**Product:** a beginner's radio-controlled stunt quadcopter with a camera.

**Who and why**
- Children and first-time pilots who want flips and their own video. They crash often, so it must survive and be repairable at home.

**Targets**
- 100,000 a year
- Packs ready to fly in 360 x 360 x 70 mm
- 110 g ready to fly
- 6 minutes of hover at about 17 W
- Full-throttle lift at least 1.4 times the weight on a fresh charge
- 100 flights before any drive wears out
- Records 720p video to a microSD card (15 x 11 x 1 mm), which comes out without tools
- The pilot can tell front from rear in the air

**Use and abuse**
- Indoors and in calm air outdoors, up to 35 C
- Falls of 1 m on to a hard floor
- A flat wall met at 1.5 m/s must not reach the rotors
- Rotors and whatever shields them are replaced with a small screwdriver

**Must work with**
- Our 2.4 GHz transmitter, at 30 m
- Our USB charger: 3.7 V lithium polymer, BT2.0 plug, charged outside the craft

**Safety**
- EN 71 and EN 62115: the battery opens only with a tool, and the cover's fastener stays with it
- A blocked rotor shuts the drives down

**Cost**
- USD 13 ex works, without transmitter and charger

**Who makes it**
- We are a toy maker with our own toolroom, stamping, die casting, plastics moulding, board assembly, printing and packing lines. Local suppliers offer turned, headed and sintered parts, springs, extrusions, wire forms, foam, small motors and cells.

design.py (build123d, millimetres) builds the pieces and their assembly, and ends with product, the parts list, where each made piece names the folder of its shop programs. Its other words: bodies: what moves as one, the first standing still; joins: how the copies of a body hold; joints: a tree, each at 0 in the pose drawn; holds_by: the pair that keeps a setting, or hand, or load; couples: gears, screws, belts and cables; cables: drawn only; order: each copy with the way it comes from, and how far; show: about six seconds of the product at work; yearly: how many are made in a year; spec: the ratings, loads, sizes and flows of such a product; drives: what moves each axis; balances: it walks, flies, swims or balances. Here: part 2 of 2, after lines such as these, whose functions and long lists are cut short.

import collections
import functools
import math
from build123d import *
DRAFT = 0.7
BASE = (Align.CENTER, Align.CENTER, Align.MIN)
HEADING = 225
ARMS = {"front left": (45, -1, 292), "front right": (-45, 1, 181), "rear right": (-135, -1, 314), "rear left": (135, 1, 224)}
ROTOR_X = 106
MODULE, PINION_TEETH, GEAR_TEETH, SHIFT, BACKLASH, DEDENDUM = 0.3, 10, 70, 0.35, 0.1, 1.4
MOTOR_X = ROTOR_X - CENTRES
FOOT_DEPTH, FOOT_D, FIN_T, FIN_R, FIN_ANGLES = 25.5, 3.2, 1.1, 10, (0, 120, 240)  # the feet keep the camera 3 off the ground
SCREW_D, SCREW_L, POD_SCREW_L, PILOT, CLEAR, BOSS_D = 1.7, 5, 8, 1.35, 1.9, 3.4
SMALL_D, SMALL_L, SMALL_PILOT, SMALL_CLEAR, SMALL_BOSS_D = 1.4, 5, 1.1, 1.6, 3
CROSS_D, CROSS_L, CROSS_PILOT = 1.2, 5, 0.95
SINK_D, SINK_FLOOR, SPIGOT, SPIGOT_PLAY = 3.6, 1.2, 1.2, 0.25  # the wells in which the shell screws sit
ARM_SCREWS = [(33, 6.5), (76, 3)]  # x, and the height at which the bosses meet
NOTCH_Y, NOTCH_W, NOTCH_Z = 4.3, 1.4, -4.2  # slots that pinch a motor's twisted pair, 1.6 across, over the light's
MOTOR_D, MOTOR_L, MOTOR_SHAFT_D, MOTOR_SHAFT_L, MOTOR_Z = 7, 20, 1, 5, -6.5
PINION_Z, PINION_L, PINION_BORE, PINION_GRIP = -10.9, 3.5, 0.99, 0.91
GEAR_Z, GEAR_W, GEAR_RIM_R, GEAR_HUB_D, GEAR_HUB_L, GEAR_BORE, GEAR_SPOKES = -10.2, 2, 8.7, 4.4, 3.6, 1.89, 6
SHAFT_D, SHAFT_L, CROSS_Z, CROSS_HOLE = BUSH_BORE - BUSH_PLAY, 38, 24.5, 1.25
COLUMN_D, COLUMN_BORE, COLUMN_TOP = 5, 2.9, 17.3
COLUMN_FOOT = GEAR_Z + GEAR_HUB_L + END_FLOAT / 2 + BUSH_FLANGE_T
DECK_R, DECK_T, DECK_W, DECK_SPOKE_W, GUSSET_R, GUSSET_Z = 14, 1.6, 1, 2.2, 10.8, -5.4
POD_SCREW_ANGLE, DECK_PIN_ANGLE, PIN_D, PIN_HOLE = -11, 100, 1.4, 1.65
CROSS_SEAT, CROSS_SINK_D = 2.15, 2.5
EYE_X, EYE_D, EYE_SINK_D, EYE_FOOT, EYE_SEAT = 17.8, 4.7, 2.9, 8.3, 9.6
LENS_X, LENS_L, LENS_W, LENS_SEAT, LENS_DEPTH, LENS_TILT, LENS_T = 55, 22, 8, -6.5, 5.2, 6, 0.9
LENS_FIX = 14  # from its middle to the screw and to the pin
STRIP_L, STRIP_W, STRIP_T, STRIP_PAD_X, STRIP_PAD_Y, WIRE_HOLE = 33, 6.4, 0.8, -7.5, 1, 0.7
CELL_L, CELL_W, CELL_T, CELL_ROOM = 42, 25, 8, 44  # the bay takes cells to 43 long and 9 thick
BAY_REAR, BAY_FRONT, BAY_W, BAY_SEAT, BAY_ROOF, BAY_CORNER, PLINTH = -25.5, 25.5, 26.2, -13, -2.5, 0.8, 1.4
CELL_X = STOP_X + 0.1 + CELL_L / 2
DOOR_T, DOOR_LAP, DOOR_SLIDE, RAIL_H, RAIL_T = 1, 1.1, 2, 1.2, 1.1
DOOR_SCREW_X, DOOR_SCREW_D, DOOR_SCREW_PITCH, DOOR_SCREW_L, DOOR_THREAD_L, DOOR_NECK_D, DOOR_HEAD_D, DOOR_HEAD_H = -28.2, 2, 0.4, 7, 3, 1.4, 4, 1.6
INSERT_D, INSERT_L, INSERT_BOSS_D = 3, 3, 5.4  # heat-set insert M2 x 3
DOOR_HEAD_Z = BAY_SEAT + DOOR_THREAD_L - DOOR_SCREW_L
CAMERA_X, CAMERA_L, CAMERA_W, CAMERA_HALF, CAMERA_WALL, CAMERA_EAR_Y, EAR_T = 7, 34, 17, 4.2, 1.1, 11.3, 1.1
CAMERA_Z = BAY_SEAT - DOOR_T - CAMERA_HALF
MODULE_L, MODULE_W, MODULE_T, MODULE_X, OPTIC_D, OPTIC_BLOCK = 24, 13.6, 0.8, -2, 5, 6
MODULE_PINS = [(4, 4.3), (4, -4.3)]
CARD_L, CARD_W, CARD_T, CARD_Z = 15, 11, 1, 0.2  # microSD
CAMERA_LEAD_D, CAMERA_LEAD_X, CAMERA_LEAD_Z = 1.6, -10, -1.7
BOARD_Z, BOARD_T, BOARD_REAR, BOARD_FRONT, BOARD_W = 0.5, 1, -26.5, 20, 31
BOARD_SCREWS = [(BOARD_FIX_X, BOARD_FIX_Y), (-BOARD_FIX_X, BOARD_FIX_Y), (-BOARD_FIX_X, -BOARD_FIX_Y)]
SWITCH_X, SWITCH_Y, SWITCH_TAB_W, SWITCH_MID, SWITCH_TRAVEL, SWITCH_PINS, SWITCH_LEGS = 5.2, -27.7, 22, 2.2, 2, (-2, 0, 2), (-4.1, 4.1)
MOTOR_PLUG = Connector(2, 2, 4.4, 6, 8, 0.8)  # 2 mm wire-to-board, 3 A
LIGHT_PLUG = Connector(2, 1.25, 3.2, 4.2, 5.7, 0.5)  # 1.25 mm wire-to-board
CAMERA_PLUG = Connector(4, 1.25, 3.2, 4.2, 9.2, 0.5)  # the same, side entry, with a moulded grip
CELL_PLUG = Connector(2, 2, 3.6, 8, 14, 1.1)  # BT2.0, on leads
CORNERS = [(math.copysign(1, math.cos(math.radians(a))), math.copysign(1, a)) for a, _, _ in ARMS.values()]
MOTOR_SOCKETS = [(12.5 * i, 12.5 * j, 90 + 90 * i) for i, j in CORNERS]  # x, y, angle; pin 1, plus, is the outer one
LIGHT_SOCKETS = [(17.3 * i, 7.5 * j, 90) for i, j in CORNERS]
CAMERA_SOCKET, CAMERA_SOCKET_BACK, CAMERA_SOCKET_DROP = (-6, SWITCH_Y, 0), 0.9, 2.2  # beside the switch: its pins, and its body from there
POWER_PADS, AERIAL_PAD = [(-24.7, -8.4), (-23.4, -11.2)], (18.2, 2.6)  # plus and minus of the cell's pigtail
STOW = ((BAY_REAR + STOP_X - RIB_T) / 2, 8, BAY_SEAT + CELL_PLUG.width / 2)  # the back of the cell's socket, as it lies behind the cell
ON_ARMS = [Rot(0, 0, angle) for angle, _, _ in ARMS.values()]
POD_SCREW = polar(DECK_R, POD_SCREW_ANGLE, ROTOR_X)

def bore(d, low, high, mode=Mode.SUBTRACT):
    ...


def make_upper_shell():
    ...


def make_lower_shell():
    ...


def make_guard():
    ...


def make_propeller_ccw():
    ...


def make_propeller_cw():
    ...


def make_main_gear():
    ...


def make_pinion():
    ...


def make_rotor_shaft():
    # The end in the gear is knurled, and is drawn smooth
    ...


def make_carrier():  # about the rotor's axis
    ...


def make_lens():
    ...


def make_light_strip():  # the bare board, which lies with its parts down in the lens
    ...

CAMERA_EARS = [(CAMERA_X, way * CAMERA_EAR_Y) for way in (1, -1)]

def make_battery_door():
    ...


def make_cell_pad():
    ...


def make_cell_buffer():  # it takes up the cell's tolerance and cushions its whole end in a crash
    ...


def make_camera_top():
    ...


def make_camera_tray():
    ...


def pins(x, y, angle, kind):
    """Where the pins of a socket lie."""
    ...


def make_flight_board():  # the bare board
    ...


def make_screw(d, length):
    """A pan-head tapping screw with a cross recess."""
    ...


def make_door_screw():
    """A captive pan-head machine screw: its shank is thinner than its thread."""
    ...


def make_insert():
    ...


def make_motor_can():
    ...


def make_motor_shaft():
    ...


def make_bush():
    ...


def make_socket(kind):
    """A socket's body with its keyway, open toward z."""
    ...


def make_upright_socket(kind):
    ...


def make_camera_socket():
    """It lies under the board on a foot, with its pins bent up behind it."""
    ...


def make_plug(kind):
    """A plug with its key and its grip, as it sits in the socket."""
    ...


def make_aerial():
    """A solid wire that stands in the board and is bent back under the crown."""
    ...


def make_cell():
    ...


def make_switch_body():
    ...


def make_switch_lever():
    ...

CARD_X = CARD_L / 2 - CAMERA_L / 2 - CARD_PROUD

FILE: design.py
def make_camera_module():
    front, rear = MODULE_X + MODULE_L / 2, MODULE_X - MODULE_L / 2
    with BuildPart() as module:
        with Locations((MODULE_X, 0, -MODULE_T)):
            Box(MODULE_L, MODULE_W, MODULE_T, align=BASE)
        with Locations((rear + 6, 0)):  # card holder
            Box(12, CARD_W + 1, CARD_Z + CARD_T + 0.3, align=BASE)
        with Locations((CARD_X, 0, CARD_Z)):
            Box(CARD_L, CARD_W, CARD_T - 0.03, align=BASE, mode=Mode.SUBTRACT)  # its contacts press on the card
        with Locations((CAMERA_LEAD_X, 0, CAMERA_LEAD_Z), (MODULE_X + 1, 0, CAMERA_LEAD_Z)):  # lead anchor and processor
            Box(4, 5, -2 * (CAMERA_LEAD_Z + MODULE_T))
        with Locations((front + 2, 0)):
            Box(4.5, OPTIC_BLOCK, OPTIC_BLOCK)
        with Locations(Plane.YZ):
            bore(OPTIC_D, front, CAMERA_L / 2 + 0.6, Mode.ADD)
            bore(OPTIC_D - 2.4, CAMERA_L / 2 + 0.2, CAMERA_L / 2 + 1)
        with Locations(*MODULE_PINS):
            bore(PIN_HOLE, -MODULE_T, 0)
    return module.part


def make_card():
    with BuildPart() as card:
        with BuildSketch():
            RectangleRounded(CARD_L, CARD_W, 0.8)
        extrude(amount=CARD_T)
    return card.part


# ---------------------------------------------------------------- assembly

HOME = Location((0, 0, FOOT_DEPTH), (0, 0, HEADING))
FLIP = Rot(180, 0, 0)
AT_ARM = [HOME * arm for arm in ON_ARMS]
AT_ROTOR = [arm * Pos(ROTOR_X, 0) for arm in AT_ARM]
AT_BLADES = [rotor * Rot(0, 0, blades - angle) for rotor, (angle, _, blades) in zip(AT_ROTOR, ARMS.values())]
AT_MOTOR = [arm * Pos(MOTOR_X, 0, MOTOR_Z) * FLIP for arm in AT_ARM]
AT_LENS = [arm * Pos(LENS_X, 0, LENS_SEAT) for arm in AT_ARM]
AT_STRIP = [lens * Pos(0, 0, LENS_T + STRIP_T) * FLIP for lens in AT_LENS]
AT_CAMERA = HOME * Pos(CAMERA_X, 0, CAMERA_Z)
AT_SWITCH = HOME * Pos(SWITCH_X, SWITCH_Y, BOARD_Z) * Rot(0, 180, 0)
AT_CAMERA_SOCKET = HOME * Plane((CAMERA_SOCKET[0], CAMERA_SOCKET[1] - CAMERA_SOCKET_BACK, BOARD_Z - CAMERA_SOCKET_DROP), x_dir=(-1, 0, 0), z_dir=(0, -1, 0)).location
AT_CELL_SOCKET = HOME * Pos(*STOW) * Rot(90, 0, 0)
on_board = lambda x, y, angle: HOME * Pos(x, y, BOARD_Z + BOARD_T) * Rot(0, 0, angle)

if __name__ == "__main__":
    guard, carrier, gear, pinion, shaft, lens, strip = make_guard(), make_carrier(), make_main_gear(), make_pinion(), make_rotor_shaft(), make_lens(), make_light_strip()
    propeller_cw, propeller_ccw = make_propeller_cw(), make_propeller_ccw()
    can, spindle, bush = make_motor_can(), make_motor_shaft(), make_bush()
    motor_socket, motor_plug, light_socket, light_plug = make_upright_socket(MOTOR_PLUG), make_plug(MOTOR_PLUG), make_upright_socket(LIGHT_PLUG), make_plug(LIGHT_PLUG)
    screw, pod_screw, small_screw, cross_screw = make_screw(SCREW_D, SCREW_L), make_screw(SCREW_D, POD_SCREW_L), make_screw(SMALL_D, SMALL_L), make_screw(CROSS_D, CROSS_L)
    assembly = Compound(children=[
        HOME * make_lower_shell(),  # Lower shell-1
        HOME * make_upper_shell(),  # Upper shell-1
        *[at * guard for at in AT_ROTOR],  # Guard
        *[at * propeller_cw for at in AT_BLADES[::2]],  # Propeller CW
        *[at * propeller_ccw for at in AT_BLADES[1::2]],  # Propeller CCW
        *[at * Pos(0, 0, GEAR_Z) * shaft for at in AT_BLADES],  # Rotor shaft
        *[at * Pos(CROSS_SEAT, 0, CROSS_Z) * Rot(0, 90, 0) * cross_screw for at in AT_BLADES],  # Propeller screw
        *[at * Pos(0, 0, GEAR_Z) * gear for at in AT_ROTOR],  # Main gear
        *[at * carrier for at in AT_ROTOR],  # Carrier
        *[at * Pos(0, 0, COLUMN_TOP) * bush for at in AT_ROTOR],  # Bush
        *[at * Pos(0, 0, COLUMN_FOOT) * FLIP * bush for at in AT_ROTOR],  # Bush
        *[at * can for at in AT_MOTOR],  # Motor can
        *[at * spindle for at in AT_MOTOR],  # Motor shaft
        *[at * Pos(MOTOR_X, 0, PINION_Z) * Rot(0, 0, 180 / PINION_TEETH) * pinion for at in AT_ARM],  # Pinion
        *[at * lens for at in AT_LENS[:2]],  # Red lens
        *[at * lens for at in AT_LENS[2:]],  # Green lens
        *[at * strip for at in AT_STRIP[:2]],  # Red light strip
        *[at * strip for at in AT_STRIP[2:]],  # Green light strip
        *[at * Pos(-LENS_FIX, 0, LENS_T + STRIP_T) * small_screw for at in AT_LENS],  # Light screw
        HOME * Pos(0, 0, BOARD_Z) * make_flight_board(),  # Flight board-1
        on_board(*AERIAL_PAD, 0) * make_aerial(),  # Aerial-1
        *[on_board(*at, 0) * screw for at in BOARD_SCREWS],  # Board screw
        *[on_board(*at) * motor_socket for at in MOTOR_SOCKETS],  # Motor socket
        *[on_board(*at) * motor_plug for at in MOTOR_SOCKETS],  # Motor plug
        *[on_board(*at) * light_socket for at in LIGHT_SOCKETS],  # Light socket
        *[on_board(*at) * light_plug for at in LIGHT_SOCKETS],  # Light plug
        AT_CAMERA_SOCKET * make_camera_socket(),  # Camera socket-1
        AT_CAMERA_SOCKET * make_plug(CAMERA_PLUG),  # Camera plug-1
        AT_CELL_SOCKET * make_socket(CELL_PLUG),  # Cell socket-1
        AT_CELL_SOCKET * make_plug(CELL_PLUG),  # Cell plug-1
        AT_SWITCH * make_switch_body(),  # Switch body-1
        AT_SWITCH * make_switch_lever(),  # Switch lever-1
        HOME * Pos(CELL_X, 0, BAY_ROOF - CELL_T) * make_cell(),  # Cell-1
        HOME * Pos(BAY_FRONT, 0, BAY_ROOF) * Rot(0, -90 - DRAFT, 0) * Pos(-CELL_T / 2, 0) * make_cell_buffer(),  # Cell buffer-1
        HOME * make_battery_door(),  # Battery door-1
        HOME * Pos(CELL_X, 0, BAY_SEAT) * make_cell_pad(),  # Cell pad-1
        HOME * Pos(DOOR_SCREW_X, 0, BAY_SEAT) * FLIP * make_insert(),  # Door insert-1
        HOME * Pos(DOOR_SCREW_X, 0, DOOR_HEAD_Z) * FLIP * make_door_screw(),  # Door screw-1
        AT_CAMERA * make_camera_top(),  # Camera top-1
        AT_CAMERA * make_camera_tray(),  # Camera tray-1
        AT_CAMERA * make_camera_module(),  # Camera module-1
        AT_CAMERA * Pos(CARD_X, 0, CARD_Z) * make_card(),  # Memory card-1
        *[HOME * Pos(*at, CAMERA_Z - EAR_T) * FLIP * small_screw for at in CAMERA_EARS],  # Camera screw
        *[at * Pos(x, 0, meet - SINK_FLOOR) * FLIP * screw for at in AT_ARM for x, meet in ARM_SCREWS],  # Shell screw
        *[at * Pos(*POD_SCREW, -DECK_T - SINK_FLOOR) * FLIP * pod_screw for at in AT_ARM],  # Pod screw
        *[at * Pos(EYE_X, 0, EYE_SEAT) * small_screw for at in AT_ROTOR],  # Guard screw
    ])


# ---------------------------------------------------------------- product

def point(at, x=0, y=0, z=0):
    return [round(v, 3) for v in (at * Pos(x, y, z)).position]


def heading(at, x, y, z):
    return [round(b - a, 3) for a, b in zip(point(at), point(at, *Vector(x, y, z).normalized()))]


def cable(d, colour, stations):
    """A wire through stations (place, point, direction)."""
    return {"d": d, "finish": f"{colour} plastic", "through": [["airframe", point(at, *p), heading(at, *v)] for at, p, v in stations]}


def plug_end(arm, socket, kind, k, apex):
    """The last two stations of a wire that comes in from an arm and drops into pin k of its plug."""
    x, y = pins(*socket, kind)[k]
    out = Plane(arm).x_dir
    top = BOARD_Z + BOARD_T + kind.mated
    return [(HOME, (x + apex * out.X, y + apex * out.Y, top + apex), tuple(-out)), (HOME, (x, y, top), (0, 0, -1))]


def arm_wires(n):
    """Both pairs run down one side of the arm, the motor's pinched in the ribs' slots over the light's. The first of each pair is plus, on pin 1.
    Red and blue leads mark the motors of the clockwise rotors, white and black those that run the other way. Their twist is left out"""
    at, hand, wires = AT_ARM[n], -CORNERS[n][0] * CORNERS[n][1], []
    tail, inward, loop = MOTOR_Z + MOTOR_L - 0.4, (-1, 0, 0), 2.45
    (inner_x, _), (outer_x, _) = ARM_SCREWS
    for k, colour in enumerate(("red", "blue") if n % 2 == 0 else ("white", "black")):
        side, x = (2 * k - 1) * hand, MOTOR_X - 0.5
        apart, lane, level = 0.45 * side, hand * NOTCH_Y + 0.28 * side, NOTCH_Z + 1.8 - 0.6 * k
        wires.append(cable(0.8, colour, [
            (at, (x, apart, tail), (0, 0, 1)), (at, (x - loop, apart, tail + loop), inward), (at, (x - 2 * loop, apart, tail), (0, 0, -1)),
            (at, (x - 2 * loop, apart, 10), (0, 0, -1)), (at, (MOTOR_X - 9.5, hand * 2.3 + apart, 2.5), (-1, hand * 0.6, -1.1)),
            (at, (outer_x + 1.5, lane, level), inward), (at, (inner_x - 0.5, lane, level), inward), (at, (inner_x - 5, hand * 3 + 3 * apart, 4), (-0.3, -hand * 0.3, 1)),
            *plug_end(ON_ARMS[n], MOTOR_SOCKETS[n], MOTOR_PLUG, k, 3.5 - k / 2)]))
    for k, colour in enumerate(("yellow", "black")):
        side, pad, top = 2 * k - 1, LENS_X + STRIP_PAD_X, LENS_SEAT + LENS_T + STRIP_T
        lane = hand * NOTCH_Y + 0.33 * side
        wires.append(cable(0.6, colour, [
            (at, (pad, side * STRIP_PAD_Y, top), (0, 0, 1)), (at, (pad - 2.5, side * 0.5 + hand * 1.8, top + 2.3), (-1, hand * 0.7, 0)),
            (at, (pad - 8, lane, NOTCH_Z + 0.35), inward), (at, (inner_x - 2.5, lane, NOTCH_Z + 0.35), inward),
            (at, (inner_x - 6, lane - hand * 2.5, 1.5), (-0.4, hand * 0.1, 1)), *plug_end(ON_ARMS[n], LIGHT_SOCKETS[n], LIGHT_PLUG, k, 2 + 1.5 * k)]))
    return wires


def camera_lead():
    """It runs under the belly to the plug in the right waist, and is long enough to lay the door aside."""
    bend, drop = 5, BOARD_Z - CAMERA_SOCKET_DROP - CAMERA_Z - CAMERA_LEAD_Z
    return cable(CAMERA_LEAD_D, "black", [
        (AT_CAMERA, (CAMERA_LEAD_X, -2.5, CAMERA_LEAD_Z), (0, -1, 0)), (AT_CAMERA, (CAMERA_LEAD_X, -CAMERA_W, CAMERA_LEAD_Z), (0, -1, 0)),
        (AT_CAMERA_SOCKET, (0, drop, CAMERA_PLUG.mated - bend), (0, 0, 1)), (AT_CAMERA_SOCKET, (0, bend + 3, CAMERA_PLUG.mated + bend), (0, -1, 0)),
        (AT_CAMERA_SOCKET, (0, bend, CAMERA_PLUG.mated + bend), (0, -1, 0)), (AT_CAMERA_SOCKET, (0, 0, CAMERA_PLUG.mated), (0, 0, -1))])


def cell_wires():
    """The board's pigtail, 35 long, and the cell's own leads lie folded over the mated pair. It lifts 20 out of the bay, where two hands part it."""
    (x, back, low), bend, rear, wires = STOW, 3.7, CELL_X - CELL_L / 2, []
    high, front = low + 2 * bend, back - CELL_PLUG.mated
    for k, (colour, (pad_x, pad_y)) in enumerate(zip(("red", "black"), POWER_PADS)):
        pin, turn, leave = x + (k - 0.5) * CELL_PLUG.pitch, math.radians(90 - 20 * k), BAY_W / 2 - 3 - 2 * k
        lane = rear - bend * (1 - math.cos(turn))
        wires.append(cable(1.2, colour, [
            (HOME, (pin, back, low), (0, 1, 0)), (HOME, ((pin + pad_x) / 2, back + bend, low + bend), (pad_x - pin, 0, 2 * bend)), (HOME, (pad_x, back, high), (0, -1, 0)),
            (HOME, (pad_x, pad_y + bend, high), (0, -1, 0)), (HOME, (pad_x, pad_y, high + bend), (0, 0, 1)), (HOME, (pad_x, pad_y, BOARD_Z + BOARD_T), (0, 0, 1))]))
        wires.append(cable(1.2, colour, [
            (HOME, (pin, front, low), (0, -1, 0)), (HOME, ((pin + lane) / 2, front - bend, low + bend), (lane - pin, 0, 2 * bend)), (HOME, (lane, front, high), (0, 1, 0)),
            (HOME, (lane, leave - bend * math.sin(turn), high), (0, 1, 0)), (HOME, (rear, leave, high), (math.sin(turn), math.cos(turn), 0))]))
    return wires


def made(folder, material, finish):
    return {"folder": folder, "material": material, "finish": finish}


def bought(name, material, finish, grams):
    return {"bought": name, "material": material, "finish": finish, "grams": grams}


def four(name):
    return [f"{name}-{k}" for k in (1, 2, 3, 4)]


def put(copies, direction=None, travel=None):
    return {"put": copies, "from": direction, "travel": travel} if direction else {"put": copies}


WHITE, ABOVE, BELOW = "#ececea plastic", [0, 0, 1], [0, 0, -1]
MOTOR = "coreless motor 7 x 20, shaft 1, 3.7 V, 48000 rpm"
SWITCH = "slide switch SPDT, 8.6 x 4.4, 2 mm travel, lever 4, right angle"
RATIO = GEAR_TEETH / PINION_TEETH
PROPELLERS = ["Propeller CW-1", "Propeller CCW-1", "Propeller CW-2", "Propeller CCW-2"]
LENSES = ["Red lens-1", "Red lens-2", "Green lens-1", "Green lens-2"]
STRIPS = ["Red light strip-1", "Red light strip-2", "Green light strip-1", "Green light strip-2"]
SOCKETS = [*four("Motor socket"), *four("Light socket"), "Camera socket-1"]
NUMBERED = list(enumerate(ARMS, 1))
spin = lambda degrees: {f"{arm} rotor": sense * degrees for arm, (_, sense, _) in ARMS.items()}

product = {
    "name": "RC stunt quadcopter with camera",
    "yearly": 100000,
    "pieces": {
        "Lower shell": made("lower_shell", "ABS", WHITE),
        "Upper shell": made("upper_shell", "ABS", WHITE),
        "Guard": made("guard", "PP", WHITE),
        "Propeller CW": made("propeller_cw", "PP", WHITE),
        "Propeller CCW": made("propeller_ccw", "PP", WHITE),
        "Rotor shaft": made("rotor_shaft", "stainless steel 420", "steel"),
        "Main gear": made("main_gear", "acetal (POM)", WHITE),
        "Pinion": made("pinion", "PA6", "#e6dfc8 plastic"),
        "Carrier": made("carrier", "PA6", "#d8d8d4 plastic"),
        "Red lens": made("lens", "PS", "clear red"),
        "Green lens": made("lens", "PS", "clear green"),
        "Red light strip": made("red_light_strip", "FR4", "white"),
        "Green light strip": made("green_light_strip", "FR4", "white"),
        "Flight board": made("flight_board", "FR4", "green"),
        "Battery door": made("battery_door", "ABS", WHITE),
        "Cell pad": made("cell_pad", "foam", "black foam"),
        "Cell buffer": made("cell_buffer", "foam", "black foam"),
        "Camera top": made("camera_top", "ABS", WHITE),
        "Camera tray": made("camera_tray", "ABS", WHITE),
        # The motors are ordered two of each sense, with 100 mm leads; all four stand under one name
        "Motor can": bought(MOTOR, "steel, nickel plated", "nickel", 3.31),
        "Motor shaft": bought(MOTOR, "stainless steel", "steel", 0.18),
        "Bush": bought("flanged sintered bush 2 x 3.5 x 2.5, flange 4.6 x 0.6", "sintered bronze", "bronze", 0.16),
        "Cell": bought("lithium polymer pouch cell 802540, 3.7 V, 500 mAh, 25 C, with 22 AWG leads and protection board, 20 A cut-off", "cell in aluminium foil", "aluminium", 14),
        "Cell plug": bought("plug BT2.0, 2 pins, 9 A, 15 A peak", "PA66", "white plastic", 0.2),
        "Cell socket": bought("cable socket BT2.0 on a 22 AWG pigtail 35, 2 pins, 9 A, 15 A peak", "PA66", "white plastic", 0.45),
        "Motor plug": bought("plug 2 mm, 2 pins, 3 A", "PA66", "white plastic", 0.06),
        "Motor socket": bought("board socket 2 mm, 2 pins, 3 A", "PA66", "#e6dfc8 plastic", 0.1),
        "Light plug": bought("plug 1.25 mm, 2 pins, 1 A", "PA66", "white plastic", 0.03),
        "Light socket": bought("board socket 1.25 mm, 2 pins, 1 A", "PA66", "#e6dfc8 plastic", 0.05),
        "Camera plug": bought("plug 1.25 mm with moulded grip, 4 pins, 1 A", "PA66", "white plastic", 0.12),
        "Camera socket": bought("board socket 1.25 mm, side entry, 4 pins, 1 A", "PA66", "#e6dfc8 plastic", 0.09),
        "Aerial": bought("wire aerial 2.4 GHz, quarter wave, solid core 0.6", "copper, tinned", "nickel", 0.07),
        "Switch body": bought(SWITCH, "zinc steel", "zinc steel", 0.37),
        "Switch lever": bought(SWITCH, "pom", "black plastic", 0.04),
        "Camera module": bought("camera module 720p with lens and push-push microSD slot, 3.7 V 0.6 W", "FR4", "black plastic", 2.2),
        "Memory card": bought("microSD card 4 GB", "epoxy", "black plastic", 0.25),
        **{f"{use} screw": {"bought": f"TAPPING {SCREW_D}x{SCREW_L}"} for use in ("Shell", "Board")},
        "Door screw": bought(f"captive pan head screw M{DOOR_SCREW_D} x {DOOR_SCREW_L}, cross recess, thread {DOOR_THREAD_L}, neck {DOOR_NECK_D}", "zinc steel", "zinc steel", 0.22) | {
            "threads": [{"male": True, "d": DOOR_SCREW_D, "pitch": DOOR_SCREW_PITCH, "from": [0, 0, DOOR_THREAD_L - DOOR_SCREW_L], "to": [0, 0, -DOOR_SCREW_L]}]},
        "Door insert": {"bought": f"INSERT M{DOOR_SCREW_D}x{INSERT_L}"},
        **{f"{use} screw": {"bought": f"TAPPING {SMALL_D}x{SMALL_L}"} for use in ("Light", "Camera", "Guard")},
        "Pod screw": {"bought": f"TAPPING {SCREW_D}x{POD_SCREW_L}"},
        "Propeller screw": {"bought": f"TAPPING {CROSS_D}x{CROSS_L}"},
    },
    "bodies": {
        "airframe": ["Lower shell-1"],
        **{f"{arm} rotor": [PROPELLERS[n - 1], f"Rotor shaft-{n}", f"Main gear-{n}", f"Propeller screw-{n}"] for n, arm in NUMBERED},
        **{f"{arm} motor": [f"Motor shaft-{n}", f"Pinion-{n}"] for n, arm in NUMBERED},
        "switch": ["Switch lever-1"],
    },
    "joins": [
        *[join for n, _ in NUMBERED for join in (
            [f"Bush-{n}", f"Carrier-{n}", "press"], [f"Bush-{n + 4}", f"Carrier-{n}", "press"], [f"Motor can-{n}", f"Carrier-{n}", "press"],
            [f"Pinion-{n}", f"Motor shaft-{n}", "press"], [f"Main gear-{n}", f"Rotor shaft-{n}", "press"])],
        *[[socket, "Flight board-1", "solder"] for socket in [*SOCKETS, "Switch body-1", "Aerial-1"]],
        # Plugs and card are held by sprung contacts and a latch of their sockets, and come out by hand
        *[[socket.replace("socket", "plug"), socket, "press"] for socket in [*SOCKETS, "Cell socket-1"]],
        ["Memory card-1", "Camera module-1", "press"],
        ["Door insert-1", "Lower shell-1", "press"],  # set hot
        ["Cell pad-1", "Battery door-1", "glue"], ["Cell buffer-1", "Lower shell-1", "glue"],  # self-adhesive
    ],
    "joints": [
        *[{"name": f"{arm} rotor", "type": "hinge", "on": "airframe", "moves": f"{arm} rotor", "at": point(AT_ROTOR[n - 1]), "axis": ABOVE} for n, arm in NUMBERED],
        *[{"name": f"{arm} motor", "type": "hinge", "on": "airframe", "moves": f"{arm} motor", "at": point(AT_MOTOR[n - 1]), "axis": ABOVE} for n, arm in NUMBERED],
        {"name": "switch", "type": "slide", "on": "airframe", "moves": "switch", "at": point(AT_SWITCH, z=SWITCH_MID), "axis": heading(AT_SWITCH, 1, 0, 0),
         "range": [0, SWITCH_TRAVEL], "holds_by": ["Switch lever-1", "Switch body-1"]},
    ],
    "couples": [{"follows": f"{arm} motor", "drive": f"{arm} rotor", "ratio": -RATIO, "between": [f"Pinion-{n}", f"Main gear-{n}"]} for n, arm in NUMBERED],
    # A motor gives 0.74 mN m an ampere beyond the 0.3 A that it idles on, and the stage passes 90% of 7 times that: 4.6 mN m an ampere at the rotor.
    # Hover: 4150 rpm, 31 g of thrust, 4.3 mN m, 1.2 A. Full throttle on a full cell: 5200 rpm, 49 g, 6.8 mN m, 1.8 A.
    # The peak, which speeds a rotor up, is that of the 2.5 A current limit.
    "drives": [{"joint": f"{arm} rotor", "by": [f"Motor can-{n}", f"Motor shaft-{n}"], "rated": 0.0043, "peak": 0.01, "speed": 31200} for n, arm in NUMBERED],
    "balances": True,  # it flies; at rest it stands on the feet under its pods
    # VBAT: the cell, 3.7 V, 12.5 A for good, through its protection board, its plug and the pigtail at J1 to the main MOSFET Q5, and nowhere else.
    # VSW: Q5, whose gate the slide switch pulls down, so that the switch cuts the drives. 4.6 A in hover, 7.5 A at full throttle, 10.3 A for 0.15 s. It feeds
    #   four motors: 3 A sockets J2 to J5, low-side MOSFETs Q1 to Q4 with shunts R16 to R19, a 28 AWG pair along each arm. The controller reads each
    #     shunt in every pulse and holds its motor to 2.5 A; one that stays at this limit for 0.5 s is blocked, and all four stop until the stick is closed;
    #   four light strips, 22 mA each: sockets J6 to J9, low-side MOSFET Q6, a pair along each arm;
    #   the camera, 0.16 A: socket J10, a four-core lead that also carries its two triggers;
    #   regulator U4, +2V8, 30 mA, for controller U1, inertial sensor U2 and radio U3 with its wire aerial at J11.
    # There are no brakes or encoders.
    "cables": [
        *[wire for n in range(4) for wire in arm_wires(n)],
        *cell_wires(),
        camera_lead(),
    ],
    "order": [
        put(["Lower shell-1"]),
        put(["Door insert-1"], BELOW, 5),
        {"put": ["Cell buffer-1"], "path": [[5 * v for v in heading(HOME, -1, 0, 0)], [0, 0, -15]]},
        put(LENSES, ABOVE, 20),
        put(STRIPS, ABOVE, 20),
        put(four("Light screw"), ABOVE, 20),
        *[step for n, arm in NUMBERED for step in (
            {"group": f"{arm} drive", "steps": [
                put([f"Carrier-{n}"]), put([f"Bush-{n}"], ABOVE, 5), put([f"Bush-{n + 4}"], BELOW, 5),
                {"group": f"{arm} gear and shaft", "steps": [put([f"Main gear-{n}"]), put([f"Rotor shaft-{n}"], ABOVE, 6)]},
                put([f"@{arm} gear and shaft"], BELOW, 40),
                {"group": f"{arm} motor", "steps": [put([f"Motor can-{n}", f"Motor shaft-{n}"]), put([f"Pinion-{n}"], BELOW, 6)]},
                put([f"@{arm} motor"], ABOVE, 32)]},
            put([f"@{arm} drive"], ABOVE, 25))],
        {"group": "board", "steps": [put(["Flight board-1"]), put([*SOCKETS[:8], "Aerial-1"], ABOVE, 5), put(["Camera socket-1"], BELOW, 5), put(["Switch body-1", "Switch lever-1"], BELOW, 5)]},
        put(["@board"], ABOVE, 20),
        put([f"Board screw-{k}" for k in (1, 2, 3)], ABOVE, 15),
        put([*four("Motor plug"), *four("Light plug")], ABOVE, 10),
        put(["Upper shell-1"], ABOVE, 35),
        put([*[f"Shell screw-{k}" for k in range(1, 9)], *four("Pod screw")], BELOW, 30),
        put(four("Guard"), ABOVE, 30),
        put(four("Guard screw"), ABOVE, 15),
        put(PROPELLERS, ABOVE, 20),
        *[put([f"Propeller screw-{n}"], heading(AT_BLADES[n - 1], 1, 0, 0), 7) for n, _ in NUMBERED],
        put(["Cell-1"], BELOW, 15),
        {"group": "cell connector", "steps": [put(["Cell socket-1"]), put(["Cell plug-1"], heading(HOME, 0, -1, 0), 10)]},  # mated outside the bay
        put(["@cell connector"], BELOW, 15),
        {"group": "door", "steps": [
            put(["Battery door-1"]), put(["Cell pad-1"], ABOVE, 5),
            {"group": "camera", "steps": [put(["Camera tray-1"]), put(["Camera module-1"], ABOVE, 10), put(["Camera top-1"], ABOVE, 10), put(["Memory card-1"], heading(HOME, -1, 0, 0), 16)]},
            put(["@camera"], BELOW, 10), put(["Camera screw-1", "Camera screw-2"], BELOW, 10)]},
        {"put": ["@door"], "path": [[DOOR_SLIDE * v for v in heading(HOME, -1, 0, 0)], [0, 0, -10]]},
        put(["Door screw-1"], BELOW, 10),  # through the door's tapped lip into the insert
        put(["Camera plug-1"], heading(HOME, 0, -1, 0), 10),
    ],
    "show": [
        {"move": {"switch": SWITCH_TRAVEL}, "seconds": 0.5},
        {"light": True, "seconds": 0.5},
        {"move": spin(720), "seconds": 1.5},
        {"move": spin(4320), "seconds": 3.5, "steady": True},
    ],
    "spec": {"grams": 110, "volts": 3.7, "watts": 17, "run_hours": 0.1},
}
